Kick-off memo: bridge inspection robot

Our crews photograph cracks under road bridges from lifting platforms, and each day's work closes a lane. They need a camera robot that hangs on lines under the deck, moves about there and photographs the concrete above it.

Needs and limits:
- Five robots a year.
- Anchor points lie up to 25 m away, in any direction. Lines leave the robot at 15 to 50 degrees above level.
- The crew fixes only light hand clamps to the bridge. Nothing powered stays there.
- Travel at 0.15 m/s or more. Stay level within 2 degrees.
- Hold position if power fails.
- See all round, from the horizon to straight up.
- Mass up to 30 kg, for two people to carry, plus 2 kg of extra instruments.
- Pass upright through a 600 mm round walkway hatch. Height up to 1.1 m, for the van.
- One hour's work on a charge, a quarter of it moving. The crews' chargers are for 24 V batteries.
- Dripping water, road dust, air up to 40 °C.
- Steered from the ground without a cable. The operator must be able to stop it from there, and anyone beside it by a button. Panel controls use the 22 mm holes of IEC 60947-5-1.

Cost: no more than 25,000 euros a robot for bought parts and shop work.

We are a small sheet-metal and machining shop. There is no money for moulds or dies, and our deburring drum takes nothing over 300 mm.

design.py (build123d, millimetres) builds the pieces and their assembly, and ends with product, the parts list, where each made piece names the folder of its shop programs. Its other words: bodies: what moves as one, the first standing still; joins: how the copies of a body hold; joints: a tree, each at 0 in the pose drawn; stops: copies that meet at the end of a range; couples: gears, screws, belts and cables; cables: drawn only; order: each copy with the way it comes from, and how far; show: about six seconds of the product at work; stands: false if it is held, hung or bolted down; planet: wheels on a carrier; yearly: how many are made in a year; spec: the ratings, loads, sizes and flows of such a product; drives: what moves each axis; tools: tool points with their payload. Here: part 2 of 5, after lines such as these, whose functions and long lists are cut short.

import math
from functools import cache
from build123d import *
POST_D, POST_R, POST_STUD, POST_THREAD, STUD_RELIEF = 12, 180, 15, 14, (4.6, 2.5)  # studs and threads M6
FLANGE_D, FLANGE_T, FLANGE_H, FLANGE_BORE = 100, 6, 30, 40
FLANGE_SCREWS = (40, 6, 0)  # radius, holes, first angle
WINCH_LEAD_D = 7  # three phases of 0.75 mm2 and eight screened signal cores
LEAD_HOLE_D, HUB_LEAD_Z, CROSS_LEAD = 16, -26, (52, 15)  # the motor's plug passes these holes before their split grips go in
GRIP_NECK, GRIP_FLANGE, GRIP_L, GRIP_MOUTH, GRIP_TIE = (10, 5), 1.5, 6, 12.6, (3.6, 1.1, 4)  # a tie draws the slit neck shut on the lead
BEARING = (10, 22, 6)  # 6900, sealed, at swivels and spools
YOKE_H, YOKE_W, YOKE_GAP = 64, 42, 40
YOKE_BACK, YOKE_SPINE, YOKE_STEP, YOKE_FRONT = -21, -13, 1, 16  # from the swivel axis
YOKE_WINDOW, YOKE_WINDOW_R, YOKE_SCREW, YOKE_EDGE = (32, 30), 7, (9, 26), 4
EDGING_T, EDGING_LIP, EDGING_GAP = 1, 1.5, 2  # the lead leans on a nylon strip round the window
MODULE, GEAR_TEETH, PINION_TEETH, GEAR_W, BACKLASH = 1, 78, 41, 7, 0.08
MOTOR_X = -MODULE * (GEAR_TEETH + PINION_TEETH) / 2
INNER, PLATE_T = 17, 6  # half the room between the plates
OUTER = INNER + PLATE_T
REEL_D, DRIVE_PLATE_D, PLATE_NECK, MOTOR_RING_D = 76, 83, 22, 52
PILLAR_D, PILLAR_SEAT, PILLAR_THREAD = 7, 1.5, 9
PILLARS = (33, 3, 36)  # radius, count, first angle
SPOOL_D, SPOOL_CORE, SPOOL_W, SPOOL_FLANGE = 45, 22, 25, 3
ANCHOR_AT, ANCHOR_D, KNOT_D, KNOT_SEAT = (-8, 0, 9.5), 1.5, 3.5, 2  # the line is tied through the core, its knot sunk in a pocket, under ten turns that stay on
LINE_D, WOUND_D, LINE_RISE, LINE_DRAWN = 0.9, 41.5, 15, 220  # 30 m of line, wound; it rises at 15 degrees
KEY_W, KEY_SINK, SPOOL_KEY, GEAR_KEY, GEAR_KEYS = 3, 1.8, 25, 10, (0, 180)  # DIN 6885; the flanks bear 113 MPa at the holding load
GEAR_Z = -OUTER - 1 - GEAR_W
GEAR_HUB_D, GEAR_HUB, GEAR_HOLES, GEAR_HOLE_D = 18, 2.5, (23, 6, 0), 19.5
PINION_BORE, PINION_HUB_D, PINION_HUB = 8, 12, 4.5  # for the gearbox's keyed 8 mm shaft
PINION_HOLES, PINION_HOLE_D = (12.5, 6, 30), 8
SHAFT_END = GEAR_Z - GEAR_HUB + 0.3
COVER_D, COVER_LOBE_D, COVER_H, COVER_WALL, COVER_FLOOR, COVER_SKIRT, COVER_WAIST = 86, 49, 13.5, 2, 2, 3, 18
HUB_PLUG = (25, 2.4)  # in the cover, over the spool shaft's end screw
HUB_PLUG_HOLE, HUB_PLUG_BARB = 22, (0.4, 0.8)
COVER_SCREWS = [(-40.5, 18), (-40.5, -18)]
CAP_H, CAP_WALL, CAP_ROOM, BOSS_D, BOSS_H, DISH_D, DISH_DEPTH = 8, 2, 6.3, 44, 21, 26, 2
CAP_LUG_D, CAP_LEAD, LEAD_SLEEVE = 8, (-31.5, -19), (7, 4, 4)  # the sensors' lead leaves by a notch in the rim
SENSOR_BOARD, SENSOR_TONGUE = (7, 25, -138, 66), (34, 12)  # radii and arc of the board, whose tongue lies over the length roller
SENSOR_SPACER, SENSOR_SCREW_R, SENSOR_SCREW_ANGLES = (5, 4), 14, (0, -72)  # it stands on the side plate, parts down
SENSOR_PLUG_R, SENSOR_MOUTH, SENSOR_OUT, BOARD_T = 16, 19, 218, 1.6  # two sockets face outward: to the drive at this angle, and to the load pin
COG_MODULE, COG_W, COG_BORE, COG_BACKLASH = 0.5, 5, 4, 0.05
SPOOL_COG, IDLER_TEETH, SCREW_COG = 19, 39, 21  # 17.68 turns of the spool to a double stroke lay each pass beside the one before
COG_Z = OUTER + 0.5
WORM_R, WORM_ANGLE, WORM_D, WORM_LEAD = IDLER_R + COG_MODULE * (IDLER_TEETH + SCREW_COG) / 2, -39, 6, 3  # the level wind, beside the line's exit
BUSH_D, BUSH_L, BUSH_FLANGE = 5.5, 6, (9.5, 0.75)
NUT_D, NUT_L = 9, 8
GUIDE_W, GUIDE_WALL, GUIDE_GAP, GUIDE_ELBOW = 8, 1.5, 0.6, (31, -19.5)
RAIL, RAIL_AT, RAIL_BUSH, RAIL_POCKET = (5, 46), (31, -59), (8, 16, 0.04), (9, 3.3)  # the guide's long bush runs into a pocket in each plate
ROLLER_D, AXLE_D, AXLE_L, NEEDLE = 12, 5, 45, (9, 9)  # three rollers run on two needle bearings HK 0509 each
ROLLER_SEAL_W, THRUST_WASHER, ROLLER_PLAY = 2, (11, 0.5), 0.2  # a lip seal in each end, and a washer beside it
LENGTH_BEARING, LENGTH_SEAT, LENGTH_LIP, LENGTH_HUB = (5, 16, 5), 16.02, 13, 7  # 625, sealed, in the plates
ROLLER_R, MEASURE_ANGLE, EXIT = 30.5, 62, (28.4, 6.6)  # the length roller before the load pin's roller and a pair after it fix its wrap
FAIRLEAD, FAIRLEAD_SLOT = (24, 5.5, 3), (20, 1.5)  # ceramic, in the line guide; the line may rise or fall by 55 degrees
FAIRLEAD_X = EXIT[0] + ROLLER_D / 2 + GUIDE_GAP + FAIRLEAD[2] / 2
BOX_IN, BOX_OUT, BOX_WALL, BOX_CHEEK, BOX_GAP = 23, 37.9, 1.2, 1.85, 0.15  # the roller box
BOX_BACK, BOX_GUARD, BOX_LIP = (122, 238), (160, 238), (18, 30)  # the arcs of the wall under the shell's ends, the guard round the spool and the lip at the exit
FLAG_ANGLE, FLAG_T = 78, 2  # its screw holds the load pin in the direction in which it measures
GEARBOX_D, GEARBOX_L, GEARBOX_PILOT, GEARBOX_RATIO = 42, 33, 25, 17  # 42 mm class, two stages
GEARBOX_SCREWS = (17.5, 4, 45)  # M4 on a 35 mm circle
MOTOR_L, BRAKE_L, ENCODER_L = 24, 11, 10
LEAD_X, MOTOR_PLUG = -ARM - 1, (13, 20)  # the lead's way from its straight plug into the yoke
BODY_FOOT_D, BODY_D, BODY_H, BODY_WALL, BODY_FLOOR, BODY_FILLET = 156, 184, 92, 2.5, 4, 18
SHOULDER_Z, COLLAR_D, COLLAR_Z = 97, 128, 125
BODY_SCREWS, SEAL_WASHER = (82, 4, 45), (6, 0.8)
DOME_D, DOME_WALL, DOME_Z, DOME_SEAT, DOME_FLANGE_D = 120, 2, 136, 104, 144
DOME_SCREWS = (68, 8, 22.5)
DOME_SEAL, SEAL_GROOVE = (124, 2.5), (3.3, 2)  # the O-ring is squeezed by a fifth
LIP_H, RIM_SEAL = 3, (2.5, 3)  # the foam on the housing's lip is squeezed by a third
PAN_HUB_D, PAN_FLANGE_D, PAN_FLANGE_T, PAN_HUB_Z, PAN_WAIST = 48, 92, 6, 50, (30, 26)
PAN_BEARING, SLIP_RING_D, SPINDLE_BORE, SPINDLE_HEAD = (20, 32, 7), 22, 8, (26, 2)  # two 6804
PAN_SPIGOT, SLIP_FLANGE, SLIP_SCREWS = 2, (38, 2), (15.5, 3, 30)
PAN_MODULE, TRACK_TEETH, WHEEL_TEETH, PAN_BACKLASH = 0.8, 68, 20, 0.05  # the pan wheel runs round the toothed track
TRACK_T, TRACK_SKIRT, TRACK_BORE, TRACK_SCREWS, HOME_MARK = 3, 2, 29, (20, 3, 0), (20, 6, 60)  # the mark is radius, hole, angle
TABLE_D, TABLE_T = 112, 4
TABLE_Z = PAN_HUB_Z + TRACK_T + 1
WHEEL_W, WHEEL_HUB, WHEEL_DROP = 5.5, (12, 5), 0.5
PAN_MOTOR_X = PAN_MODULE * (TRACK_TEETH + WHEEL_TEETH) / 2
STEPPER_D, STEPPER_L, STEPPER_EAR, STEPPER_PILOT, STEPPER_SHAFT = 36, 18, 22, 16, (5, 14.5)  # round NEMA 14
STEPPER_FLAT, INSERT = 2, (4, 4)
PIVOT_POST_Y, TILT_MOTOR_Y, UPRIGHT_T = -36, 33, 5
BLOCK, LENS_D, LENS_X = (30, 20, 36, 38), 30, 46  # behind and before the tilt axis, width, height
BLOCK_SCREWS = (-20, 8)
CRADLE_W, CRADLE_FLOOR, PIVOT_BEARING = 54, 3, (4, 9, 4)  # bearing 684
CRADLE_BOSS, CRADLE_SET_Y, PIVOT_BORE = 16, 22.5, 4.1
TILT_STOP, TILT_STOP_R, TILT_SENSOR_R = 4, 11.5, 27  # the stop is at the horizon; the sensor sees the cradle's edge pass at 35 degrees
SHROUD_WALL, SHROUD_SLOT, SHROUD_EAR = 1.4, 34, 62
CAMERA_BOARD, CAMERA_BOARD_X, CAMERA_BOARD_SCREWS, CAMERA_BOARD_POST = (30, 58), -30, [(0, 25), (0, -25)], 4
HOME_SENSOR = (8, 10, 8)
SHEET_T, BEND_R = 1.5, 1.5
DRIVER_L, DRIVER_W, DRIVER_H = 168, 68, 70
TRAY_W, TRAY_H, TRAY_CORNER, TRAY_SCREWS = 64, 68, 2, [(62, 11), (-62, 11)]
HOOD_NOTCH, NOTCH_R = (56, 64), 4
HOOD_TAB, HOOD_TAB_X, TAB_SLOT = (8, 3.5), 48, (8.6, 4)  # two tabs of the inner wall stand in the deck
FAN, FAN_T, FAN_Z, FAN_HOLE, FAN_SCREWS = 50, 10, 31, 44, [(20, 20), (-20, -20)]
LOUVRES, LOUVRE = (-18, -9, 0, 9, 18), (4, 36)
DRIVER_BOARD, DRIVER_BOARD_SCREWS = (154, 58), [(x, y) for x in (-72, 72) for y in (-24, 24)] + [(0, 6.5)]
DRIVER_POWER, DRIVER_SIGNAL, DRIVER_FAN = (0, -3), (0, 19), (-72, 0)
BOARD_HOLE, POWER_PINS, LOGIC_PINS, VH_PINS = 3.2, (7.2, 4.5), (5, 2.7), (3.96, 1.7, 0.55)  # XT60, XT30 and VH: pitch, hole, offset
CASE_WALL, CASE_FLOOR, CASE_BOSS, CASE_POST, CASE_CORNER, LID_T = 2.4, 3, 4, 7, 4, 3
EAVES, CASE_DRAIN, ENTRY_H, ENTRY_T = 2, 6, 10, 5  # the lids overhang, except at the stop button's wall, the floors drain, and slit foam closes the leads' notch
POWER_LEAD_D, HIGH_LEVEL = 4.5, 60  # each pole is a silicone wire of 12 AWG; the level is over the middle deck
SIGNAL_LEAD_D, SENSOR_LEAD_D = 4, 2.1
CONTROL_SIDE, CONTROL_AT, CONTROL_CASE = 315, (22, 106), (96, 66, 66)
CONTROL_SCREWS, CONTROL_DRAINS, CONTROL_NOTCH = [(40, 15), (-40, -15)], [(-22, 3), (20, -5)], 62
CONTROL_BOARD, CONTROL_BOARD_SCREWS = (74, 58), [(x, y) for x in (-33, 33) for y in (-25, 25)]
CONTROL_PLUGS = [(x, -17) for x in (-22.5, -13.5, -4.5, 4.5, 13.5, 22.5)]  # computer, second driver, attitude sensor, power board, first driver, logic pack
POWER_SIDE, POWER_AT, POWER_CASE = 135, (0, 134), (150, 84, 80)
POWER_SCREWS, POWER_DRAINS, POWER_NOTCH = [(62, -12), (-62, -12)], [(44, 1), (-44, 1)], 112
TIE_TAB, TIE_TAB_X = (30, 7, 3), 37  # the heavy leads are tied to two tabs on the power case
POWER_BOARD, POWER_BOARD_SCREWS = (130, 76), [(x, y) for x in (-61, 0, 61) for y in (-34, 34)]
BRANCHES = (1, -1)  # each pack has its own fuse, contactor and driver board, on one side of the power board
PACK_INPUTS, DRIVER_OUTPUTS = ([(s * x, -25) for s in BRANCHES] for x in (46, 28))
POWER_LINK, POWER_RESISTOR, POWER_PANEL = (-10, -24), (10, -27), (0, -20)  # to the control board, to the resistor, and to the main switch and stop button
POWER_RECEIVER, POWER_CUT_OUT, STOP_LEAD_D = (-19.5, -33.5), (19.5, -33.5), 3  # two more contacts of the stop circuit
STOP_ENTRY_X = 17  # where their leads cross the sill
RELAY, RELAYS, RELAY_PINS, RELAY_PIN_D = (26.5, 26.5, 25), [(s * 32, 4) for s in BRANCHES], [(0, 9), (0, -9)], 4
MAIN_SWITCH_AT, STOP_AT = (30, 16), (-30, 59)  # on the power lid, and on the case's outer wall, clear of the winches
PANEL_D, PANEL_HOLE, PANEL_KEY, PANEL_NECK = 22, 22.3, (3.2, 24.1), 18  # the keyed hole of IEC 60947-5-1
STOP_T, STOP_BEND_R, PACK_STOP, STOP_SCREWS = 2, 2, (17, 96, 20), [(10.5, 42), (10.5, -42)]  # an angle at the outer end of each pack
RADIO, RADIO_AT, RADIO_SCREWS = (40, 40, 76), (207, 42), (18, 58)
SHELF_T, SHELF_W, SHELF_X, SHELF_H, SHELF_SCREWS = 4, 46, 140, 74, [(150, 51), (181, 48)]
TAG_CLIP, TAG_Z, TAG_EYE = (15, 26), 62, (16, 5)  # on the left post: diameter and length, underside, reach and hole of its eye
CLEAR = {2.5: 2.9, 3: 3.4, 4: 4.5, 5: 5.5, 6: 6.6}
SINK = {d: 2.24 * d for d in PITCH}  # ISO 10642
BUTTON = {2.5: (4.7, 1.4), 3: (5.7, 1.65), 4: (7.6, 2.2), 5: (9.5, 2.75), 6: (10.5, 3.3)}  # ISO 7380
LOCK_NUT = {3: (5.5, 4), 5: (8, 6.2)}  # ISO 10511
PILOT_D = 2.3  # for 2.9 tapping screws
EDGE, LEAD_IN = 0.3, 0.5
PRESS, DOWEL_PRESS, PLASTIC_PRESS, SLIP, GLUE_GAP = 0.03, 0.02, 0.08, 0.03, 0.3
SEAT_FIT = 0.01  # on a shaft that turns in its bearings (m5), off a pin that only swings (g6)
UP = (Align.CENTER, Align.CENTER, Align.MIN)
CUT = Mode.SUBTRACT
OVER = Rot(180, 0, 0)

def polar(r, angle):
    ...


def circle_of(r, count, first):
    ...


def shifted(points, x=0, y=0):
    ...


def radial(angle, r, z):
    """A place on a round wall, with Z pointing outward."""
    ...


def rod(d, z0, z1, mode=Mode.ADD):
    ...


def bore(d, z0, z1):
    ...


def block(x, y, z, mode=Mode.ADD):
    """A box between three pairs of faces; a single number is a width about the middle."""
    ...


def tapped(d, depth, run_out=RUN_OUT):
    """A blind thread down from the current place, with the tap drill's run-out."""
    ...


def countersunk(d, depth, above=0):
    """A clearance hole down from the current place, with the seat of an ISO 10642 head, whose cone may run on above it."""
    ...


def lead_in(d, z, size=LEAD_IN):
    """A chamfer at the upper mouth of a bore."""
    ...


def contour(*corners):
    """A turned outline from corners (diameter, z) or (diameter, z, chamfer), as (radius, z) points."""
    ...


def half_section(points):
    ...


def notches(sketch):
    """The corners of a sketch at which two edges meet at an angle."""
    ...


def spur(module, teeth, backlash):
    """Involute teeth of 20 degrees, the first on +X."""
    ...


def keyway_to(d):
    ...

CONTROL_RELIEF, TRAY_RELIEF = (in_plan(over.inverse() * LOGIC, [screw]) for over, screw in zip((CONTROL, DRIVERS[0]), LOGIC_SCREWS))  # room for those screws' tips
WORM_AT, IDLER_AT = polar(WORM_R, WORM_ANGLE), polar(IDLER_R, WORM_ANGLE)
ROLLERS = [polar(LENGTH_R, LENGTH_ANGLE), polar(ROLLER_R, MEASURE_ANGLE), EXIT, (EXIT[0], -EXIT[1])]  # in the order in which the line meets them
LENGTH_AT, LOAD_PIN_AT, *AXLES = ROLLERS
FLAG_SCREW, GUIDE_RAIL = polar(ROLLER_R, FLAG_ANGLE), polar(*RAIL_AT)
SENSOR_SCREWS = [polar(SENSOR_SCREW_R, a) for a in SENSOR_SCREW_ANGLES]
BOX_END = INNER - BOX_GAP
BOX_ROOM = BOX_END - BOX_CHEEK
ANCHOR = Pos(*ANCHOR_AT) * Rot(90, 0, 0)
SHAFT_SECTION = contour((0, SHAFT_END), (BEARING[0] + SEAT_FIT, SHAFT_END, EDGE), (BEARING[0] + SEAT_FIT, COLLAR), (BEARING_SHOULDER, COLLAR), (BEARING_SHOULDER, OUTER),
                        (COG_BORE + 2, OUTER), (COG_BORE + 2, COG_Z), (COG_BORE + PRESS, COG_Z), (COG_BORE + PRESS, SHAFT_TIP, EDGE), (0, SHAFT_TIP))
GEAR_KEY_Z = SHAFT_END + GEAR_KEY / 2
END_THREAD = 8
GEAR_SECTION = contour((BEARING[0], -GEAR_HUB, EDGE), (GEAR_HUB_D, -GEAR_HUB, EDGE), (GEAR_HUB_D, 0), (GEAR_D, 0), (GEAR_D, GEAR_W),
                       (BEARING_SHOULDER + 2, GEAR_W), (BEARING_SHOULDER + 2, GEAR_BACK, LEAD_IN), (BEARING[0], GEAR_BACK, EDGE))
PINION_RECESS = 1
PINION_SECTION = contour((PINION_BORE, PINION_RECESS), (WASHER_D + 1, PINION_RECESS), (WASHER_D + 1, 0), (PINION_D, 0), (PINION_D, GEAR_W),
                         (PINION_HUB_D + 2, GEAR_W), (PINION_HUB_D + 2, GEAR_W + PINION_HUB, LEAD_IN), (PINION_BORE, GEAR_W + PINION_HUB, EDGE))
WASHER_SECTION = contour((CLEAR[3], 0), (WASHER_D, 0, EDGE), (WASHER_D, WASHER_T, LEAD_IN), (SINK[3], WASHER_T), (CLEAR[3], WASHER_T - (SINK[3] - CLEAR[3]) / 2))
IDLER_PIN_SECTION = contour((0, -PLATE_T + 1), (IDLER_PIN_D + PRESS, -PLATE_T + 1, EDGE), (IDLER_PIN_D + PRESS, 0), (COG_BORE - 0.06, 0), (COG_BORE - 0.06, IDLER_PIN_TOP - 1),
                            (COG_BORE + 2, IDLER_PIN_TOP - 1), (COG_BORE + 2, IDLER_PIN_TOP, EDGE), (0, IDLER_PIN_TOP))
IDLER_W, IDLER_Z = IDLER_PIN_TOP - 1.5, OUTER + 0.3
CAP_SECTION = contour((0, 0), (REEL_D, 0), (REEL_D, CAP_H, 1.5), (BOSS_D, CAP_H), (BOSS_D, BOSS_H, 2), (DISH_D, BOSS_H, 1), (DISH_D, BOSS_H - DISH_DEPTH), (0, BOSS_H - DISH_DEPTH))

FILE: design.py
@cache
def make_spool_shaft():
    with BuildPart() as shaft:
        revolve(half_section(SHAFT_SECTION), Axis.Z)
        with BuildSketch(Plane.YZ.offset(BEARING[0] / 2 - KEY_SINK)):
            SlotOverall(SPOOL_KEY, KEY_W, rotation=90)
        extrude(amount=KEY_W, mode=CUT)
        for angle in GEAR_KEYS:
            with BuildSketch(Plane.YZ.rotated((0, 0, angle)).offset(BEARING[0] / 2 - KEY_SINK)):
                with Locations((0, GEAR_KEY_Z)):
                    SlotCenterToCenter(GEAR_KEY, KEY_W, rotation=90)
            extrude(amount=KEY_W, mode=CUT)
        with Locations(Pos(0, 0, SHAFT_END) * OVER):
            tapped(3, END_THREAD + 1)
    return shaft.part


@cache
def make_spool_gear():
    with BuildPart() as gear:
        revolve(half_section(GEAR_SECTION), Axis.Z)
        extrude(Pos(0, 0, -GEAR_W) * spur(MODULE, GEAR_TEETH, BACKLASH), 3 * GEAR_W, dir=(0, 0, 1), mode=Mode.INTERSECT)
        block(2 * keyway_to(BEARING[0]), KEY_W, 4 * GEAR_W, CUT)
        with Locations(*circle_of(*GEAR_HOLES)):
            bore(GEAR_HOLE_D, 0, GEAR_W)
    return gear.part


@cache
def make_pinion():
    with BuildPart() as pinion:
        revolve(half_section(PINION_SECTION), Axis.Z)
        extrude(Pos(0, 0, -GEAR_W) * spur(MODULE, PINION_TEETH, BACKLASH), 3 * GEAR_W, dir=(0, 0, 1), mode=Mode.INTERSECT)
        block((0, keyway_to(PINION_BORE)), KEY_W, 4 * GEAR_W, CUT)
        with Locations(*circle_of(*PINION_HOLES)):
            bore(PINION_HOLE_D, 0, GEAR_W)
    return pinion.part


@cache
def make_end_washer():
    with BuildPart() as washer:
        revolve(half_section(WASHER_SECTION), Axis.Z)
    return washer.part


def cog(teeth, width):
    with BuildPart() as wheel:
        extrude(spur(COG_MODULE, teeth, COG_BACKLASH), width, dir=(0, 0, 1))
        bore(COG_BORE, 0, width)
    return wheel.part


@cache
def make_spool_cog():
    return cog(SPOOL_COG, COG_W)


@cache
def make_screw_cog():
    return cog(SCREW_COG, COG_W)


@cache
def make_idler():
    return cog(IDLER_TEETH, IDLER_W)


@cache
def make_idler_pin():
    with BuildPart() as pin:
        revolve(half_section(IDLER_PIN_SECTION), Axis.Z)
    return pin.part


GUIDE_BORES = [(WORM_AT, NUT_D - PRESS), (GUIDE_RAIL, RAIL_BUSH[0] - PRESS)]


def seat_for(eye):
    """The outline of a ceramic eye, with room for its glue."""
    return eye[0] + GLUE_GAP, eye[1] + GLUE_GAP


def guide_outline():
    """A frame for the fairlead before the exit rollers, and an arm round the keeper to the nut and the rail."""
    back, front, end = FAIRLEAD_X - FAIRLEAD[2] / 2, FAIRLEAD_X + FAIRLEAD[2] / 2, FAIRLEAD[0] / 2 + GUIDE_WALL
    keeper, nut_r, bush_r = Vector(ROLLERS[3]), NUT_D / 2 + GUIDE_WALL, RAIL_BUSH[0] / 2 + GUIDE_WALL
    nut, rail, clear = Vector(WORM_AT), Vector(GUIDE_RAIL), ROLLER_D / 2 + GUIDE_GAP
    to_nut, inward = (nut - keeper).normalized(), (rail - nut).normalized().rotate(Axis.Z, -90)
    with BuildSketch() as arm:
        with BuildLine():
            Polyline((back, keeper.Y), (back, end), (front, end), (front, -end), GUIDE_ELBOW, rail - inward * bush_r)
            ThreePointArc(rail - inward * bush_r, rail + (rail - nut).normalized() * bush_r, rail + inward * bush_r)
            Line(rail + inward * bush_r, nut + inward * nut_r)
            RadiusArc(nut + inward * nut_r, nut + Vector(0, nut_r), nut_r)
            Line(nut + Vector(0, nut_r), keeper + to_nut * clear)
            RadiusArc(keeper + to_nut * clear, (back, keeper.Y), -clear)
        make_face()
    return arm.sketch


@cache
def make_line_guide():
    """Carries the fairlead along the spool, so that the line runs square over all the rollers."""
    # At the rated pull and the stroke's end the line pushes it aside with 23 N, 1.4 bush lengths from the nut; the bush takes that with 33 N at each end.
    with BuildPart() as guide:
        extrude(guide_outline(), GUIDE_W / 2, both=True)
        for at, d in GUIDE_BORES:
            with Locations(at):
                bore(d, -GUIDE_W, GUIDE_W)
                lead_in(d, GUIDE_W / 2, EDGE)
        with BuildSketch(Plane.YZ.offset(FAIRLEAD_X - FAIRLEAD[2] / 2 - GLUE_GAP)):
            SlotOverall(*seat_for(FAIRLEAD))
        extrude(amount=2 * FAIRLEAD[2], mode=CUT)
    return guide.part


def sector(inner, outer, start, end):
    with BuildSketch() as band:
        with BuildLine():
            for r in (inner, outer):
                CenterArc((0, 0), r, start, end - start)
            for angle in (start, end):
                Line(polar(inner, angle), polar(outer, angle))
        make_face()
    return band.sketch


@cache
def make_roller_box():
    """Two cheeks for the rollers' ends, joined by the reel's back wall, a guard that keeps slack turns on the spool, and a lip at the exit roller."""
    keeper_angle = -math.degrees(math.atan2(EXIT[1], EXIT[0]))
    with BuildPart() as box:
        extrude(sector(BOX_IN, BOX_OUT, keeper_angle, BOX_BACK[1]), BOX_END, both=True)
        with Locations(ROLLERS[3]):
            rod(THRUST_WASHER[0], -BOX_END, BOX_END)
        bore(2 * REEL_D, -BOX_ROOM, BOX_ROOM)
        extrude(sector(BOX_OUT - BOX_WALL, BOX_OUT, *BOX_BACK), BOX_ROOM, both=True)
        extrude(sector(BOX_IN, BOX_IN + BOX_WALL, *BOX_GUARD), BOX_ROOM, both=True)
        extrude(sector(PILLARS[0], BOX_OUT, *BOX_LIP), BOX_ROOM, both=True)
        with Locations(EXIT):
            bore(ROLLER_D + LINE_D, -BOX_ROOM, BOX_ROOM)
        block((EXIT[0] + ROLLER_D / 2, REEL_D), FAIRLEAD[0] + 2 * (GUIDE_WALL + GUIDE_GAP), 2 * INNER, CUT)
        with BuildSketch():
            with Locations(*circle_of(*PILLARS)):
                Circle(PILLAR_D / 2 + 0.25)
            with Locations(LOAD_PIN_AT, *AXLES):
                Circle(AXLE_D / 2 + 0.2)
            SlotArc(Edge.make_line((0, 0), LENGTH_AT), LENGTH_HUB + 1)
        extrude(amount=BOX_END, both=True, mode=CUT)
    return box.part


def keyhole(inset):
    with BuildSketch() as lobes:
        Circle(COVER_D / 2 - inset)
        with Locations((MOTOR_X, 0)):
            Circle(COVER_LOBE_D / 2 - inset)
        if not inset:
            fillet(notches(lobes), COVER_WAIST)
    return lobes.sketch


@cache
def make_gear_cover():
    """Its rim lies on the drive plate at z = 0, and its skirt laps the plate's edge."""
    with BuildPart() as cover:
        extrude(keyhole(0), -COVER_H)
        fillet(cover.edges().group_by(Axis.Z)[0], 2)
        extrude(keyhole(COVER_WALL), COVER_FLOOR - COVER_H, mode=CUT)
        with BuildSketch():
            Circle(COVER_D / 2)
            Circle(DRIVE_PLATE_D / 2 + 0.4, mode=CUT)
            with Locations((-COVER_D / 2, 0)):
                Rectangle(30, COVER_D, mode=CUT)
        extrude(amount=COVER_SKIRT)
        bore(HUB_PLUG_HOLE, -COVER_H, 0)
        with Locations(*COVER_SCREWS):
            bore(CLEAR[3], -COVER_H, 0)
    return cover.part


@cache
def make_hub_plug():
    """Its head lies on the cover at z = 0, and its barb behind the cover's floor."""
    neck, (barb, nose) = HUB_PLUG_HOLE + 0.3, HUB_PLUG_BARB
    with BuildPart() as plug:
        revolve(half_section(contour((0, -COVER_FLOOR - nose), (HUB_PLUG_HOLE - 1, -COVER_FLOOR - nose), (HUB_PLUG_HOLE + 2 * barb, -COVER_FLOOR), (neck, -COVER_FLOOR), (neck, 0),
                                     (HUB_PLUG[0], 0), HUB_PLUG, (0, HUB_PLUG[1]))), Axis.Z)
        fillet(plug.edges().filter_by(GeomType.CIRCLE).group_by(Axis.Z)[-1], 1.5)
        bore(GEAR_HUB_D + 1.5, -COVER_H, 0.8)
    return plug.part


def room_with_lugs(d, lugs, lug_d, corner):
    with BuildSketch() as room:
        Circle(d / 2)
        with Locations(*[Vector(p) + Vector(p).normalized() * lug_d / 3 for p in lugs]):
            Circle(lug_d / 2 + lug_d / 3, mode=CUT)
        fillet(notches(room), corner)
    return room.sketch


CAP_ROOM_SHAPE = (REEL_D - 2 * CAP_WALL, circle_of(*PILLARS), CAP_LUG_D, 3.2)
BOSS_ROOM = (BOSS_D - 2 * CAP_WALL, BOSS_H - DISH_DEPTH - CAP_WALL)  # diameter, depth
CAP_NOTCH = (LEAD_SLEEVE[0] + 2, LEAD_SLEEVE[1], LEAD_SLEEVE[2] - 0.5)


@cache
def make_reel_cap():
    with BuildPart() as cap:
        revolve(half_section(CAP_SECTION), Axis.Z)
        extrude(room_with_lugs(*CAP_ROOM_SHAPE), CAP_ROOM, mode=CUT)
        bore(BOSS_ROOM[0], 0, BOSS_ROOM[1])
        with Locations(*circle_of(*PILLARS)):
            bore(CLEAR[3], 0, CAP_H)
        with Locations(CAP_LEAD):
            block(*CAP_NOTCH[:2], (0, CAP_NOTCH[2]), CUT)
    return cap.part


@cache
def make_sensor_board():
    with BuildPart() as board:
        with BuildSketch() as outline:
            add(sector(*SENSOR_BOARD))
            with Locations((SENSOR_TONGUE[0], 0)):
                Rectangle(SENSOR_TONGUE[0] - SENSOR_SCREW_R, SENSOR_TONGUE[1], align=(Align.MAX, Align.CENTER))
            fillet(notches(outline), 1.5)
        extrude(amount=BOARD_T)
        with Locations(*SENSOR_SCREWS):
            bore(2.7, 0, BOARD_T)
    return board.part


# ================================================================ camera
LIP = BODY_D / 2 - BODY_WALL
SCREW_SEAT = BODY_H + 4


@cache
def make_camera_housing():
    """It breathes through the pan hub's spigot into the mast."""
    foot, rim = BODY_FOOT_D / 2 - 1, BODY_D / 2
    lean = (rim - foot) / BODY_H
    with BuildPart() as housing:
        with BuildSketch(Plane.XZ) as wall:
            Polygon((FLANGE_BORE / 2, 0), (foot, 0), (rim, BODY_H), (LIP - 0.5, BODY_H), (LIP - 0.5, BODY_H + LIP_H), (LIP - 2.1, BODY_H + LIP_H), (LIP - 2.1, BODY_H - 3),
                    (LIP - 6 * lean, BODY_H - 6), (foot - BODY_WALL + BODY_FLOOR * lean, BODY_FLOOR), (FLANGE_BORE / 2, BODY_FLOOR), align=None)
            fillet(wall.vertices().group_by(Axis.Y)[0].sort_by(Axis.X)[-1], BODY_FILLET)
            fillet(wall.vertices().filter_by_position(Axis.Y, BODY_FLOOR - 0.1, BODY_FLOOR + 0.1).sort_by(Axis.X)[-1], BODY_FILLET - BODY_WALL - 1)
        revolve(axis=Axis.Z)
        for k in range(BODY_SCREWS[1]):
            with BuildSketch(Plane.XZ.rotated((0, 0, BODY_SCREWS[2] + 360 * k / BODY_SCREWS[1]))):
                Polygon((BODY_SCREWS[0] - 5, BODY_H), (BODY_SCREWS[0] - 5, BODY_H - 14), (LIP - 30 * lean + 0.5, BODY_H - 30), (LIP + 0.5, BODY_H), align=None)
            extrude(amount=4.5, both=True)
        with Locations(*circle_of(*BODY_SCREWS)):
            bore(PILOT_D, BODY_H - 11, BODY_H)
        with Locations(*circle_of(*FLANGE_SCREWS)):
            bore(CLEAR[5], 0, BODY_FLOOR)
    return housing.part


@cache
def make_dome_ring():
    rim, collar, opening, flange = BODY_D / 2, COLLAR_D / 2, DOME_D / 2 + 0.5, DOME_FLANGE_D / 2
    with BuildPart() as room:
        with BuildSketch(Plane.XZ) as hollow:
            Polygon((0, BODY_H), (LIP, BODY_H), (LIP, SHOULDER_Z), (LIP - 3, SHOULDER_Z), (LIP - 3, SHOULDER_Z + 2), (flange + 1.5, DOME_SEAT + 4), (flange + 0.5, DOME_SEAT), (0, DOME_SEAT), align=None)
            fillet(hollow.vertices().sort_by(Axis.Y)[-1], 1.5)
            with Locations((sum(DOME_SEAL) / 2, DOME_SEAT)):
                Rectangle(*SEAL_GROOVE, align=(Align.CENTER, Align.MIN))
        revolve(axis=Axis.Z)
        with Locations(*circle_of(*BODY_SCREWS)):
            bore(SEAL_WASHER[0] + 3.6, BODY_H, COLLAR_Z)
    with BuildPart() as ring:
        with BuildSketch(Plane.XZ) as wall:
            Polygon((opening, BODY_H), (rim, BODY_H), (rim, SHOULDER_Z + 2), (collar + 2, COLLAR_Z - 9), (collar, COLLAR_Z), (opening, COLLAR_Z), align=None)
            fillet(wall.vertices().group_by(Axis.X)[-1].sort_by(Axis.Y)[-1], 6)
        revolve(axis=Axis.Z)
        add(room.part, mode=CUT)
        with Locations(*circle_of(*BODY_SCREWS)):
            bore(SEAL_WASHER[0] + 0.5, SCREW_SEAT, COLLAR_Z)
            bore(3.2, BODY_H, SCREW_SEAT)
        with Locations(*circle_of(*DOME_SCREWS)):
            bore(PILOT_D, DOME_SEAT, DOME_SEAT + 8.3)
    return ring.part


PAN_SEAT = PAN_HUB_Z - 2 * PAN_BEARING[2]
PAN_FLANGE_TOP = BODY_FLOOR + PAN_FLANGE_T
PAN_HUB_SECTION = contour((SLIP_RING_D, -PAN_SPIGOT, EDGE), (FLANGE_BORE - 0.3, -PAN_SPIGOT, LEAD_IN), (FLANGE_BORE - 0.3, BODY_FLOOR), (PAN_FLANGE_D, BODY_FLOOR, EDGE), (PAN_FLANGE_D, PAN_FLANGE_TOP, EDGE),
                          (PAN_WAIST[0], PAN_FLANGE_TOP), (PAN_WAIST[0], PAN_WAIST[1]), (PAN_HUB_D, PAN_WAIST[1]), (PAN_HUB_D, PAN_HUB_Z, LEAD_IN),
                          (PAN_BEARING[1] - 0.01, PAN_HUB_Z, LEAD_IN), (PAN_BEARING[1] - 0.01, PAN_SEAT),
                          (TRACK_BORE, PAN_SEAT), (TRACK_BORE, PAN_SEAT - 6), (SLIP_RING_D, PAN_SEAT - 6))
TABLE_TOP = TABLE_Z + TABLE_T
SPINDLE_NECK = TABLE_TOP - SPINDLE_HEAD[1]
SPINDLE_SECTION = contour((SPINDLE_BORE, PAN_SEAT - 1), (PAN_BEARING[0] + SEAT_FIT, PAN_SEAT - 1, LEAD_IN), (PAN_BEARING[0] + SEAT_FIT, SPINDLE_NECK), (SPINDLE_HEAD[0], SPINDLE_NECK),
                          (SPINDLE_HEAD[0], TABLE_TOP, EDGE), (SPINDLE_BORE, TABLE_TOP, 1))
TRACK_D, WHEEL_D = PAN_MODULE * (TRACK_TEETH + 2), PAN_MODULE * (WHEEL_TEETH + 2)
TRACK_SECTION = contour((PAN_HUB_D + SLIP, -TRACK_SKIRT), (TRACK_D, -TRACK_SKIRT), (TRACK_D, TRACK_T), (TRACK_BORE, TRACK_T), (TRACK_BORE, 0), (PAN_HUB_D + SLIP, 0))
WHEEL_SECTION = contour((STEPPER_SHAFT[0], 0, EDGE), (WHEEL_D, 0), (WHEEL_D, WHEEL_W), (WHEEL_HUB[0], WHEEL_W),
                        (WHEEL_HUB[0], WHEEL_W + WHEEL_HUB[1], EDGE), (STEPPER_SHAFT[0], WHEEL_W + WHEEL_HUB[1], EDGE))
SET_SCREW_Z = WHEEL_W + WHEEL_HUB[1] / 2
TRACK_THREAD = 7
PAN_HUB_THREADS = [Pos(*p, PAN_HUB_Z) for p in circle_of(*TRACK_SCREWS)] + [Pos(*p, -PAN_SPIGOT) * OVER for p in circle_of(*SLIP_SCREWS)]
ALONG_Y = Rot(-90, 0, 0)


@cache
def make_pan_hub():
    with BuildPart() as hub:
        revolve(half_section(PAN_HUB_SECTION), Axis.Z)
        with Locations(*circle_of(*FLANGE_SCREWS)):
            bore(5, BODY_FLOOR, PAN_FLANGE_TOP)
        with Locations(*PAN_HUB_THREADS):
            tapped(3, TRACK_THREAD)
    return hub.part


@cache
def make_pan_track():
    """The fixed gear round which the pan wheel runs, centred on the hub, with the hole that the home sensor reads."""
    with BuildPart() as track:
        revolve(half_section(TRACK_SECTION), Axis.Z)
        extrude(Pos(0, 0, -TRACK_SKIRT) * spur(PAN_MODULE, TRACK_TEETH, PAN_BACKLASH), TRACK_SKIRT + TRACK_T, dir=(0, 0, 1), mode=Mode.INTERSECT)
        with Locations(polar(HOME_MARK[0], HOME_MARK[2])):
            bore(HOME_MARK[1], 0, TRACK_T)
        with Locations(*[(x, y, TRACK_T) for x, y in circle_of(*TRACK_SCREWS)]):
            countersunk(3, TRACK_T)
    return track.part


@cache
def make_pan_spindle():
    with BuildPart() as spindle:  # knurled under its head, where the platform sits
        revolve(half_section(SPINDLE_SECTION), Axis.Z)
    return spindle.part


@cache
def make_pan_wheel():
    with BuildPart() as wheel:
        revolve(half_section(WHEEL_SECTION), Axis.Z)
        extrude(spur(PAN_MODULE, WHEEL_TEETH, PAN_BACKLASH), WHEEL_W + WHEEL_HUB[1], dir=(0, 0, 1), mode=Mode.INTERSECT)
        with Locations(radial(0, 0, SET_SCREW_Z)):
            bore(3, 0, WHEEL_HUB[0])
    return wheel.part


def stepper_seat(pilot):
    """Pilot and screw holes for a stepper whose face lies on the current place, shaft along Z."""
    bore(pilot, 0, UPRIGHT_T)
    with Locations((STEPPER_EAR, 0), (-STEPPER_EAR, 0)):
        bore(INSERT[0], 0, UPRIGHT_T)


PAN_MOTOR = Pos(PAN_MOTOR_X, 0, TABLE_TOP) * Rot(0, 0, 90) * OVER
TILT_MOTOR = Pos(0, TILT_MOTOR_Y, DOME_Z) * Rot(90, 0, 0)
PAN_PILOT = STEPPER_PILOT + 0.05  # reamed in one jig with the spindle's bore, which sets the gears' centres
HOME_SENSORS = [Pos(0, -HOME_MARK[0] - 1, TABLE_Z) * Rot(0, 0, 90), Pos(0, TILT_MOTOR_Y - TABLE_T, DOME_Z - TILT_SENSOR_R) * ALONG_Y * Rot(0, 0, 90)]
PIVOT_Y = -CRADLE_W / 2 - 1
CRADLE_SET_SCREW = Pos(0, CRADLE_SET_Y, 0) * radial(0, CRADLE_BOSS / 2 - EDGE, 0)


@cache
def make_pan_platform():
    wing = STEPPER_EAR + 5
    with BuildPart() as platform:
        with BuildSketch(Plane.XY.offset(TABLE_Z)):
            Circle(TABLE_D / 2)
            SlotCenterToCenter(2 * SHROUD_EAR, 10)
        extrude(amount=TABLE_T)
        rod(PAN_BEARING[0] + 3.6, PAN_HUB_Z, TABLE_Z)
        with BuildSketch(Plane.XZ.offset(-PIVOT_POST_Y)):
            Polygon((-16, TABLE_TOP), (16, TABLE_TOP), (9, DOME_Z), (-9, DOME_Z), align=None)
        extrude(amount=UPRIGHT_T)
        with BuildSketch(Plane.XZ.offset(-TILT_MOTOR_Y)):
            Polygon((-14, TABLE_TOP), (14, TABLE_TOP), (14, DOME_Z - 22), (wing, DOME_Z - 6), (wing, DOME_Z + 5), (8, DOME_Z + 14), (-8, DOME_Z + 14), (-wing, DOME_Z + 5),
                    (-wing, DOME_Z - 6), (-14, DOME_Z - 22), align=None)
        extrude(amount=UPRIGHT_T)
        with BuildSketch(Plane.YZ):
            Polygon((TILT_MOTOR_Y, TABLE_TOP), (TILT_MOTOR_Y + 16, TABLE_TOP), (TILT_MOTOR_Y, DOME_Z - 36), align=None)
            Polygon((PIVOT_POST_Y - UPRIGHT_T, DOME_Z - 36), (PIVOT_POST_Y - 16, TABLE_TOP), (PIVOT_POST_Y - UPRIGHT_T, TABLE_TOP), align=None)
        extrude(amount=2, both=True)
        with Locations(Pos(0, 0, DOME_Z) * ALONG_Y):
            rod(18, PIVOT_POST_Y - UPRIGHT_T, PIVOT_Y)
            bore(PIVOT_BEARING[1] - PRESS, PIVOT_POST_Y - UPRIGHT_T, PIVOT_Y - 2)
            bore(PIVOT_BEARING[1] - 2, PIVOT_Y - 2, PIVOT_Y)
        with Locations(Pos(-TILT_STOP, 0, DOME_Z - TILT_STOP_R) * ALONG_Y):
            rod(TILT_STOP, CRADLE_W / 2 - TILT_STOP, TILT_MOTOR_Y - UPRIGHT_T)
        for motor, pilot in ((PAN_MOTOR, PAN_PILOT), (TILT_MOTOR, STEPPER_PILOT + 0.3)):
            with Locations(motor):
                stepper_seat(pilot)
        with Locations(*HOME_SENSORS):
            block(HOME_SENSOR[0] + 0.5, HOME_SENSOR[1] + 0.5, (TABLE_T - UPRIGHT_T, TABLE_T), CUT)
        with Locations(*shifted(CAMERA_BOARD_SCREWS, CAMERA_BOARD_X)):
            rod(7, TABLE_TOP, TABLE_TOP + CAMERA_BOARD_POST)
            bore(PILOT_D, TABLE_Z, TABLE_TOP + CAMERA_BOARD_POST)
        with Locations((SHROUD_EAR, 0), (-SHROUD_EAR, 0)):
            rod(6.5, TABLE_Z - TABLE_T, TABLE_Z)
            bore(PILOT_D, TABLE_Z - TABLE_T, TABLE_TOP)
        bore(PAN_BEARING[0] - PLASTIC_PRESS, PAN_HUB_Z, TABLE_TOP)
        bore(SPINDLE_HEAD[0] + 0.5, SPINDLE_NECK, TABLE_TOP)
    return platform.part


@cache
def make_camera_cradle():
    """X is the optical axis, Y the tilt axis."""
    back, front, width, height = BLOCK
    floor = -height / 2 - CRADLE_FLOOR
    with BuildPart() as cradle:
        with BuildSketch(Plane.XZ):
            Polygon((-back + 4, floor), (front - 4, floor), (front - 4, -height / 2), (7, 0), (-7, 0), (-back + 4, -height / 2), align=None)
        extrude(amount=width / 2 + 4, both=True)
        with Locations(ALONG_Y):
            rod(CRADLE_BOSS, -CRADLE_W / 2, CRADLE_W / 2)
        block(TILT_STOP, (width / 2, CRADLE_W / 2), (-TILT_STOP_R - TILT_STOP / 2, 0))
        block(3 * back, width + 0.6, (-height / 2, height), CUT)
        with Locations(ALONG_Y):
            bore(STEPPER_SHAFT[0], 0, CRADLE_W)
            bore(PIVOT_BORE, -CRADLE_W, 0)
        with Locations(CRADLE_SET_SCREW):
            bore(INSERT[0], -CRADLE_BOSS / 2, 1)
        with Locations(*[(x, 0) for x in BLOCK_SCREWS]):
            bore(CLEAR[3], floor, 0)
    return cradle.part

@cache
def make_shroud():
    """The black liner that turns with the platform and hides all but the lens."""
    outer = TABLE_D / 2
    inner = outer - SHROUD_WALL
    with BuildPart() as shroud:
        with BuildSketch(Plane.XZ):
            with BuildLine():
                Polyline((inner, DOME_Z), (inner, TABLE_TOP), (outer, TABLE_TOP), (outer, DOME_Z))
                CenterArc((0, DOME_Z), outer, 0, 90)
                Line((0, DOME_Z + outer), (0, DOME_Z + inner))
                CenterArc((0, DOME_Z), inner, 0, 90)
            make_face()
        revolve(axis=Axis.Z)
        block((-SHROUD_SLOT / 2, TABLE_D), SHROUD_SLOT, (DOME_Z - SHROUD_SLOT / 2, DOME_Z + TABLE_D), CUT)
        with BuildSketch(Plane.XY.offset(TABLE_TOP)):
            SlotCenterToCenter(2 * SHROUD_EAR, 10)
            Circle(outer - SHROUD_WALL / 2, mode=CUT)
            with Locations((SHROUD_EAR, 0), (-SHROUD_EAR, 0)):
                Circle(1.6, mode=CUT)
        extrude(amount=2.5)
    return shroud.part


def board_outline(size, screws, power_plugs=()):
    with BuildSketch() as outline:
        RectangleRounded(*size, 2)
        with Locations(*screws):
            Circle(BOARD_HOLE / 2, mode=CUT)
        for x, y in power_plugs:
            with Locations((x - POWER_PINS[0] / 2, y), (x + POWER_PINS[0] / 2, y)):
                Circle(POWER_PINS[1] / 2, mode=CUT)
    return outline.sketch


@cache
def make_camera_board():
    with BuildPart() as board:
        extrude(board_outline(CAMERA_BOARD, CAMERA_BOARD_SCREWS), BOARD_T)
    return board.part


# ================================================================ equipment
def channel(width, height, thickness):
    """The section of a U of sheet, standing on the middle of its underside."""
    with BuildSketch() as section:
        with Locations((0, height)):
            RectangleRounded(width, 2 * height, BEND_R + thickness)
            RectangleRounded(width - 2 * thickness, 2 * (height - thickness), BEND_R, mode=CUT)
            Rectangle(width, height, align=(Align.CENTER, Align.MIN), mode=CUT)
    return section.sketch


STANDOFF_D, RELIEF_D = 4.2, 6
LOUVRE_Z = 36


@cache
def make_driver_tray():
    with BuildPart() as tray:
        extrude(Plane.XZ * channel(DRIVER_L, TRAY_H, SHEET_T), TRAY_W / 2, both=True)
        chamfer(tray.edges().filter_by(Axis.X).group_by(Axis.Z)[-1], TRAY_CORNER)
        with BuildSketch(Plane.YZ):
            with Locations((0, FAN_Z)):
                Circle(FAN_HOLE / 2)
                with Locations(*FAN_SCREWS):
                    Circle(CLEAR[3] / 2)
        extrude(amount=-DRIVER_L, mode=CUT)
        with BuildSketch(Plane.YZ):
            with Locations(*[(y, LOUVRE_Z) for y in LOUVRES]):
                SlotOverall(LOUVRE[1], LOUVRE[0], rotation=90)
        extrude(amount=DRIVER_L, mode=CUT)
        for points, d in ((TRAY_SCREWS, CLEAR[4]), (TRAY_RELIEF, RELIEF_D), (DRIVER_BOARD_SCREWS, STANDOFF_D)):
            with Locations(*points):
                bore(d, 0, SHEET_T)
    return tray.part


@cache
def make_driver_hood():
    with BuildPart() as hood:
        extrude(Plane((0, 0, DRIVER_H), (0, 1, 0), (-1, 0, 0)) * channel(DRIVER_W, DRIVER_H, SHEET_T), DRIVER_L / 2, both=True)
        with BuildSketch(Plane.XZ):
            RectangleRounded(HOOD_NOTCH[0], 2 * HOOD_NOTCH[1], NOTCH_R)
        extrude(amount=DRIVER_W, mode=CUT)
        with Locations((HOOD_TAB_X, 0), (-HOOD_TAB_X, 0)):
            block(HOOD_TAB[0], (-DRIVER_W / 2, SHEET_T - DRIVER_W / 2), (-HOOD_TAB[1], 0))
    return hood.part


@cache
def make_driver_board():
    with BuildPart() as board:
        extrude(board_outline(DRIVER_BOARD, DRIVER_BOARD_SCREWS, [DRIVER_POWER]), BOARD_T)
    return board.part


@cache
def make_control_board():
    with BuildPart() as board:
        extrude(board_outline(CONTROL_BOARD, CONTROL_BOARD_SCREWS), BOARD_T)
        with Locations(CONTROL_PLUGS[-1]), GridLocations(0, LOGIC_PINS[0], 1, 2):
            bore(LOGIC_PINS[1], 0, BOARD_T)
    return board.part


@cache
def make_power_board():
    with BuildPart() as board:
        extrude(board_outline(POWER_BOARD, POWER_BOARD_SCREWS, PACK_INPUTS + DRIVER_OUTPUTS), BOARD_T)
        with Locations(*[p for relay in RELAYS for p in shifted(RELAY_PINS, *relay)]):
            bore(RELAY_PIN_D, 0, BOARD_T)
        with Locations(*shifted([POWER_RESISTOR], y=VH_PINS[2])), GridLocations(VH_PINS[0], 0, 2, 1):
            bore(VH_PINS[1], 0, BOARD_T)
    return board.part


STOP_WALL = CASE_WALL + EAVES  # the stop button's wall is flush with the lid's edge
STOP_SEAT = Pos(STOP_AT[0], POWER_CASE[1] / 2 + EAVES, STOP_AT[1]) * ALONG_Y


def lid_screws(size):
    return [(s * (size[0] / 2 - CASE_CORNER - 0.5), t * (size[1] / 2 - CASE_CORNER - 0.5)) for s in (-1, 1) for t in (-1, 1)]


def entry_level(size):
    """The height at which the leads pass over a case's sill."""
    return size[2] - ENTRY_H + POWER_LEAD_D / 2


def case(size, notch, drains, deck_screws, board_screws):
    length, width, height = size
    with BuildPart() as box:
        with BuildSketch():
            RectangleRounded(length, width, CASE_CORNER)
        extrude(amount=height)
        with BuildSketch(Plane.XY.offset(CASE_FLOOR)):
            Rectangle(length - 2 * CASE_WALL, width - 2 * CASE_WALL)
            with Locations(*lid_screws(size)):
                Circle(CASE_CORNER, mode=CUT)
        extrude(amount=height, mode=CUT)
        block(notch, (-width, 0), (height - ENTRY_H, height), CUT)
        with Locations(*lid_screws(size)):
            bore(PILOT_D, height - 9, height)
        with Locations(*board_screws):
            rod(6.5, CASE_FLOOR, CASE_FLOOR + CASE_POST)
            bore(PILOT_D, 1.5, CASE_FLOOR + CASE_POST)
        with Locations(*deck_screws):
            rod(9, CASE_FLOOR, CASE_BOSS)
            bore(CLEAR[4], 0, CASE_BOSS)
        with Locations(*drains):
            bore(CASE_DRAIN, 0, CASE_FLOOR)
    return box.part


def lid(size, devices):
    with BuildPart() as plate:
        with BuildSketch():
            RectangleRounded(size[0] + 2 * EAVES, size[1] + 2 * EAVES, CASE_CORNER + EAVES)
            with Locations(*lid_screws(size)):
                Circle(1.6, mode=CUT)
            for device in devices:
                with Locations(device):
                    Circle(PANEL_HOLE / 2, mode=CUT)
                    Rectangle(PANEL_KEY[0], PANEL_KEY[1] - PANEL_HOLE / 2, align=(Align.CENTER, Align.MIN), mode=CUT)
        extrude(amount=LID_T)
    return plate.part


@cache
def make_control_case():
    with BuildPart() as box:
        add(case(CONTROL_CASE, CONTROL_NOTCH, CONTROL_DRAINS, CONTROL_SCREWS, CONTROL_BOARD_SCREWS))
        with Locations(*CONTROL_RELIEF):
            bore(RELIEF_D, 0, CASE_FLOOR / 2)
    return box.part


@cache
def make_control_lid():
    return lid(CONTROL_CASE, [])


@cache
def make_power_case():
    (wide, long, thick), wall, sill = TIE_TAB, -POWER_CASE[1] / 2, POWER_CASE[2] - ENTRY_H
    with BuildPart() as box:
        add(case(POWER_CASE, POWER_NOTCH, POWER_DRAINS, POWER_SCREWS, POWER_BOARD_SCREWS))
        with Locations((TIE_TAB_X, 0), (-TIE_TAB_X, 0)):
            block(wide, (wall - long, wall), (sill - thick, sill))
            block(wide + 4, (wall - long - 2, wall - long), (sill - thick, sill))
        block(POWER_CASE[0] - 2 * CASE_CORNER, (POWER_CASE[1] / 2 - CASE_WALL / 2, POWER_CASE[1] / 2 + EAVES), (0, POWER_CASE[2]))
        with Locations(STOP_SEAT):
            bore(PANEL_HOLE, -STOP_WALL, 0)
            block(PANEL_KEY[0], (0, PANEL_KEY[1] - PANEL_HOLE / 2), (-STOP_WALL, 0), CUT)
    return box.part


@cache
def make_power_lid():
    return lid(POWER_CASE, [MAIN_SWITCH_AT])


@cache
def make_pack_stop():
    """An angle of sheet, whose back at x = 0 meets the pack's end."""
    foot, wide, high = PACK_STOP
    with BuildPart() as stop:
        with BuildSketch(Plane.XZ) as angle:
            Polygon((0, 0), (foot, 0), (foot, STOP_T), (STOP_T, STOP_T), (STOP_T, high), (0, high), align=None)
            fillet(angle.vertices().sort_by_distance((STOP_T, STOP_T, 0))[0], STOP_BEND_R)
            fillet(angle.vertices().sort_by_distance((0, 0, 0))[0], STOP_BEND_R + STOP_T)
        extrude(amount=wide / 2, both=True)
        with Locations(*STOP_SCREWS):
            bore(CLEAR[4], 0, STOP_T)
    return stop.part


SHELF_WALL_X = RADIO_AT[0] + RADIO[0] / 2
SHELF_BEND_R = 4
RADIO_Z = SHELF_T + 0.5


@cache
def make_radio_shelf():
    """An angle of sheet; x and y are the base deck's."""
    outer = SHELF_WALL_X + SHELF_T
    with BuildPart() as shelf:
        with BuildSketch(Plane.XZ.offset(-RADIO_AT[1])) as angle:
            Polygon((SHELF_X, 0), (outer, 0), (outer, SHELF_H), (SHELF_WALL_X, SHELF_H), (SHELF_WALL_X, SHELF_T), (SHELF_X, SHELF_T), align=None)
            fillet(angle.vertices().sort_by_distance((SHELF_WALL_X, SHELF_T, 0))[0], SHELF_BEND_R)
            fillet(angle.vertices().sort_by_distance((outer, 0, 0))[0], SHELF_BEND_R + SHELF_T)
        extrude(amount=SHELF_W / 2, both=True)
        with Locations(*SHELF_SCREWS):
            bore(CLEAR[4], 0, SHELF_T)
        with Locations(*[Pos(SHELF_WALL_X, RADIO_AT[1], RADIO_Z + z) * Rot(0, 90, 0) for z in RADIO_SCREWS]):
            bore(CLEAR[4], 0, SHELF_T)
    return shelf.part


# ================================================================ bought parts
@cache
def make_button_screw(d, length):
    head, high = BUTTON[d]
    with BuildPart() as screw:
        revolve(half_section(contour((0, -length), (d, -length), (d, 0), (head, 0), (head, 0.2 * high), (0.85 * head, 0.55 * high), (0.42 * head, high), (0, high))), Axis.Z)
    return screw.part


@cache
def make_flat_screw(d, length):
    with BuildPart() as screw:
        revolve(half_section(contour((0, -length), (d, -length), (d, (d - SINK[d]) / 2), (SINK[d], 0), (0, 0))), Axis.Z)
    return screw.part


@cache
def make_tapping_screw(length):
    with BuildPart() as screw:
        revolve(half_section(contour((0, -length), (0.6, -length), (2.9, 2.3 - length), (2.9, 0), (5.5, 0), (5.5, 2.4, 1), (0, 2.4))), Axis.Z)
    return screw.part


@cache
def make_lock_nut(d):
    flats, high = LOCK_NUT[d]
    with BuildPart() as nut:
        with BuildSketch():
            RegularPolygon(flats / 2, 6, major_radius=False)
        extrude(amount=0.7 * high)
        rod(flats - 0.4, 0, high)
        bore(d, 0, high)
    return nut.part


@cache
def make_sleeve(d, z0, z1, inside=0):
    """Pins, magnets, standoffs, set screws and other plain round parts."""
    with BuildPart() as sleeve:
        rod(d, z0, z1)
        if inside:
            bore(inside, z0, z1)
    return sleeve.part


def make_inner_ring(size):
    return make_sleeve(size[0] + 0.32 * (size[1] - size[0]), 0, size[2], size[0])


def make_outer_ring(size):
    return make_sleeve(size[1], 0, size[2], size[0] + 0.32 * (size[1] - size[0]) + 0.5)


@cache
def make_o_ring(inside, cord):
    with BuildPart() as ring:
        Torus((inside + cord) / 2, cord / 2)
    return ring.part


@cache
def make_eye(size, slot):
    """Polished ceramic with rounded mouths; the line passes along X."""
    long, wide, thick = size
    with BuildPart() as eye:
        with BuildSketch(Plane.YZ):
            SlotOverall(long, wide)
            SlotOverall(*slot, mode=CUT)
        extrude(amount=thick / 2, both=True)
        fillet([edge for face in eye.faces().filter_by(Axis.X) for edge in face.inner_wires()[0].edges()], 0.4 * thick)
    return eye.part


@cache
def make_wound_line():
    with BuildPart() as line:
        rod(WOUND_D, -SPOOL_W / 2, SPOOL_W / 2)
        bore(SPOOL_CORE, -SPOOL_W / 2, SPOOL_W / 2)
        with Locations(ANCHOR):
            rod(LINE_D, -SPOOL_CORE / 2, KNOT_SEAT)
            rod(3 * LINE_D, KNOT_SEAT, KNOT_SEAT + 3 * LINE_D)
    return line.part


@cache
def make_lead_sleeve():
    with BuildPart() as sleeve:
        Box(*LEAD_SLEEVE, align=UP)
        with Locations(Pos(0, 0, CAP_NOTCH[2] / 2) * Rot(0, 90, 0)):
            bore(SENSOR_LEAD_D + 0.1, -LEAD_SLEEVE[0], LEAD_SLEEVE[0])
    return sleeve.part


def entry_strip(size, notch, leads):
    """Foam in a case's notch, slit over each lead; leads are (x, width)."""
    with BuildPart() as strip:
        with BuildSketch(Plane.XZ.offset(size[1] / 2)):
            with Locations((0, size[2])):
                Rectangle(notch, ENTRY_H, align=(Align.CENTER, Align.MAX))
            for x, wide in leads:
                with Locations((x, size[2] - ENTRY_H)):
                    RectangleRounded(wide, 2 * POWER_LEAD_D, 1.5, mode=CUT)
        extrude(amount=-ENTRY_T)
    return strip.part


@cache
def make_control_entry():
    return entry_strip(CONTROL_CASE, CONTROL_NOTCH, [(x, SIGNAL_LEAD_D) for x, _ in CONTROL_PLUGS])


@cache
def make_power_entry():
    return entry_strip(POWER_CASE, POWER_NOTCH, [(x, 2 * POWER_LEAD_D + 0.2) for x, _ in PACK_INPUTS + DRIVER_OUTPUTS] + [(x, SIGNAL_LEAD_D) for x, _ in (POWER_LINK, POWER_RESISTOR)]
                       + [(s * STOP_ENTRY_X, STOP_LEAD_D + 0.2) for s in BRANCHES])


@cache
def make_tag_clip():
    d, long = TAG_CLIP
    with BuildPart() as clip:
        rod(d, 0, long)
        with BuildSketch(Plane.XZ):
            SlotArc(Edge.make_line((-d / 2, long / 2), (-TAG_EYE[0], long / 2)), 2 * TAG_EYE[1] + 2)
            with Locations((-TAG_EYE[0], long / 2)):
                Circle(TAG_EYE[1] / 2, mode=CUT)
        extrude(amount=2, both=True)
        bore(POST_D - PRESS, 0, long)
        block((0, d), POST_D - 3, (0, long), CUT)
    return clip.part


@cache
def make_lead_bush(hole, inside, length):
    """Its flange lies on z = 0."""
    with BuildPart() as bush:  # the lip behind the wall is left off
        rod(hole + 3, 0, 1.5)
        rod(hole + 0.2, -length, 0)
        bore(inside, -length, 1.5)
    return bush.part


@cache
def make_lead_grip():
    """A grommet with a neck, slit along one side; its flange lies on z = 0."""
    with BuildPart() as grip:
        add(make_lead_bush(LEAD_HOLE_D, GRIP_MOUTH, GRIP_L))
        rod(LEAD_HOLE_D, 0, GRIP_FLANGE)
        rod(GRIP_NECK[0], GRIP_FLANGE, GRIP_FLANGE + GRIP_NECK[1])
        bore(WINCH_LEAD_D, 0, GRIP_FLANGE + GRIP_NECK[1])
        block((0, LEAD_HOLE_D), 1, 4 * GRIP_L, CUT)
    return grip.part


@cache
def make_grip_tie():
    wide, thick, head = GRIP_TIE
    inside = GRIP_NECK[0] - 0.4
    with BuildPart() as tie:
        rod(inside + 2 * thick, -wide / 2, wide / 2)
        block(head, (0, inside / 2 + head), wide + 1)
        bore(inside, -wide, wide)
    return tie.part


@cache
def make_window_edging():
    """A strip of U section, bent round the yoke's window."""
    half = (YOKE_SPINE - YOKE_BACK) / 2
    with BuildPart() as strip:
        for grow, reach, mode in ((EDGING_LIP, half + EDGING_T, Mode.ADD), (2 * EDGING_LIP, half, CUT), (0, half, Mode.ADD), (-EDGING_T, 2 * half, CUT)):
            with BuildSketch(Plane.YZ.offset(YOKE_BACK + half)):
                RectangleRounded(YOKE_WINDOW[0] + 2 * grow, YOKE_WINDOW[1] + 2 * grow, YOKE_WINDOW_R + grow)
            extrude(amount=reach, both=True, mode=mode)
        ends = strip.faces().filter_by(Axis.X).sort_by(Axis.X)
        fillet([edge for face in (ends[0], ends[-1]) for edge in face.inner_wires()[0].edges()], EDGING_LIP)
        block((2 * YOKE_BACK, 0), EDGING_GAP, (0, YOKE_W), CUT)
    return strip.part


@cache
def make_key(length, round_ends):
    with BuildPart() as key:
        with BuildSketch(Plane.YZ):
            (SlotOverall if round_ends else Rectangle)(length, KEY_W, rotation=90)
        extrude(amount=KEY_W)
    return key.part


MOTOR_Z, BRAKE_Z = GEARBOX_L, GEARBOX_L + MOTOR_L
ENCODER_Z = BRAKE_Z + BRAKE_L
OUTPUT_END = GEAR_Z + PINION_RECESS + 0.3 + INNER
OUTPUT_SHOULDER = GEAR_Z + GEAR_W + PINION_HUB + INNER
GEARBOX_THREAD = 7


@cache
def make_gearbox():
    """Its face lies on z = 0; it holds two planetary stages and a lip seal."""
    with BuildPart() as gearbox:
        rod(GEARBOX_D, 0, GEARBOX_L)
        chamfer(gearbox.edges().group_by(Axis.Z)[0], LEAD_IN)
        rod(GEARBOX_PILOT - 0.04, -2, 0)
        bore(10.1, -2, 10)
        bore(GEARBOX_D - 8, 10, GEARBOX_L)
        with Locations(*circle_of(*GEARBOX_SCREWS)):
            bore(4, 0, GEARBOX_THREAD)
    return gearbox.part


@cache
def make_gearbox_shaft():
    with BuildPart() as shaft:
        rod(PINION_BORE - 0.02, OUTPUT_END, OUTPUT_SHOULDER)
        rod(10, OUTPUT_SHOULDER, 10.2)
        rod(GEARBOX_D - 9, 10.2, 22)
        block((PINION_BORE / 2 - 1, keyway_to(PINION_BORE) - 0.2), KEY_W - 0.02, (OUTPUT_END + 1, OUTPUT_SHOULDER - 1))
        bore(3, OUTPUT_END, OUTPUT_END + END_THREAD)
    return shaft.part


@cache
def make_motor_stator():
    with BuildPart() as stator:
        rod(GEARBOX_D, MOTOR_Z, BRAKE_Z)
        chamfer(stator.edges().group_by(Axis.Z)[-1], 1)
        bore(25, MOTOR_Z + 3, BRAKE_Z - 3)
        bore(5.1, MOTOR_Z, BRAKE_Z)
    return stator.part


@cache
def make_motor_rotor():
    with BuildPart() as rotor:
        rod(9, 22.5, MOTOR_Z - 0.5)
        rod(5, MOTOR_Z - 0.5, ENCODER_Z + 6)
        rod(24, MOTOR_Z + 3.2, BRAKE_Z - 3.2)
        rod(30, BRAKE_Z + 1.5, BRAKE_Z + 3)
    return rotor.part


@cache
def make_motor_brake():
    with BuildPart() as brake:
        rod(GEARBOX_D - 2, BRAKE_Z, ENCODER_Z)
        bore(31, BRAKE_Z + 1.3, BRAKE_Z + 3.2)
        bore(6, BRAKE_Z, ENCODER_Z)
    return brake.part


@cache
def make_motor_encoder():
    with BuildPart() as encoder:
        rod(GEARBOX_D - 4, ENCODER_Z, ENCODER_Z + ENCODER_L)
        fillet(encoder.edges().group_by(Axis.Z)[-1], 2)
        bore(6, ENCODER_Z, ENCODER_Z + 7)
    return encoder.part


@cache
def make_motor_plug():
    """The motor's angled socket with the lead's straight plug in it."""
    d, length = MOTOR_PLUG
    with BuildPart() as plug:
        rod(d, -length, d / 2 - 1)
        fillet(plug.edges(), 2)
        with Locations(Rot(0, 90, 0)):
            rod(ENCODER_L - 2, 0, MOTOR_X - LEAD_X - GEARBOX_D / 2 + 2)
    return plug.part


@cache
def make_level_wind_screw():
    end = INNER - BUSH_FLANGE[1] - 0.1
    with BuildPart() as screw:
        rod(WORM_D, -end, end)
        rod(COG_BORE - 0.02, 1 - OUTER, COG_Z)
        rod(COG_BORE + PRESS, COG_Z, COG_Z + COG_W)
    return screw.part


@cache
def make_bush():
    with BuildPart() as bush:
        rod(BUSH_FLANGE[0], -BUSH_FLANGE[1], 0)
        rod(BUSH_D + 0.05, 0, BUSH_L - BUSH_FLANGE[1])
        bore(COG_BORE + 0.05, -BUSH_L, BUSH_L)
    return bush.part


LOAD_PIN_HEAD = (7, CAP_ROOM - 0.2)


@cache
def make_load_pin():
    screw = Vector(FLAG_SCREW) - Vector(LOAD_PIN_AT)
    with BuildPart() as pin:
        rod(AXLE_D - 0.01, -AXLE_L, 0)
        rod(LOAD_PIN_HEAD[0], 0, LOAD_PIN_HEAD[1])
        with BuildSketch():
            SlotArc(Edge.make_line((0, 0), screw), LOAD_PIN_HEAD[0] - 0.4)
            with Locations(screw):
                Circle(1.6, mode=CUT)
        extrude(amount=FLAG_T)
    return pin.part
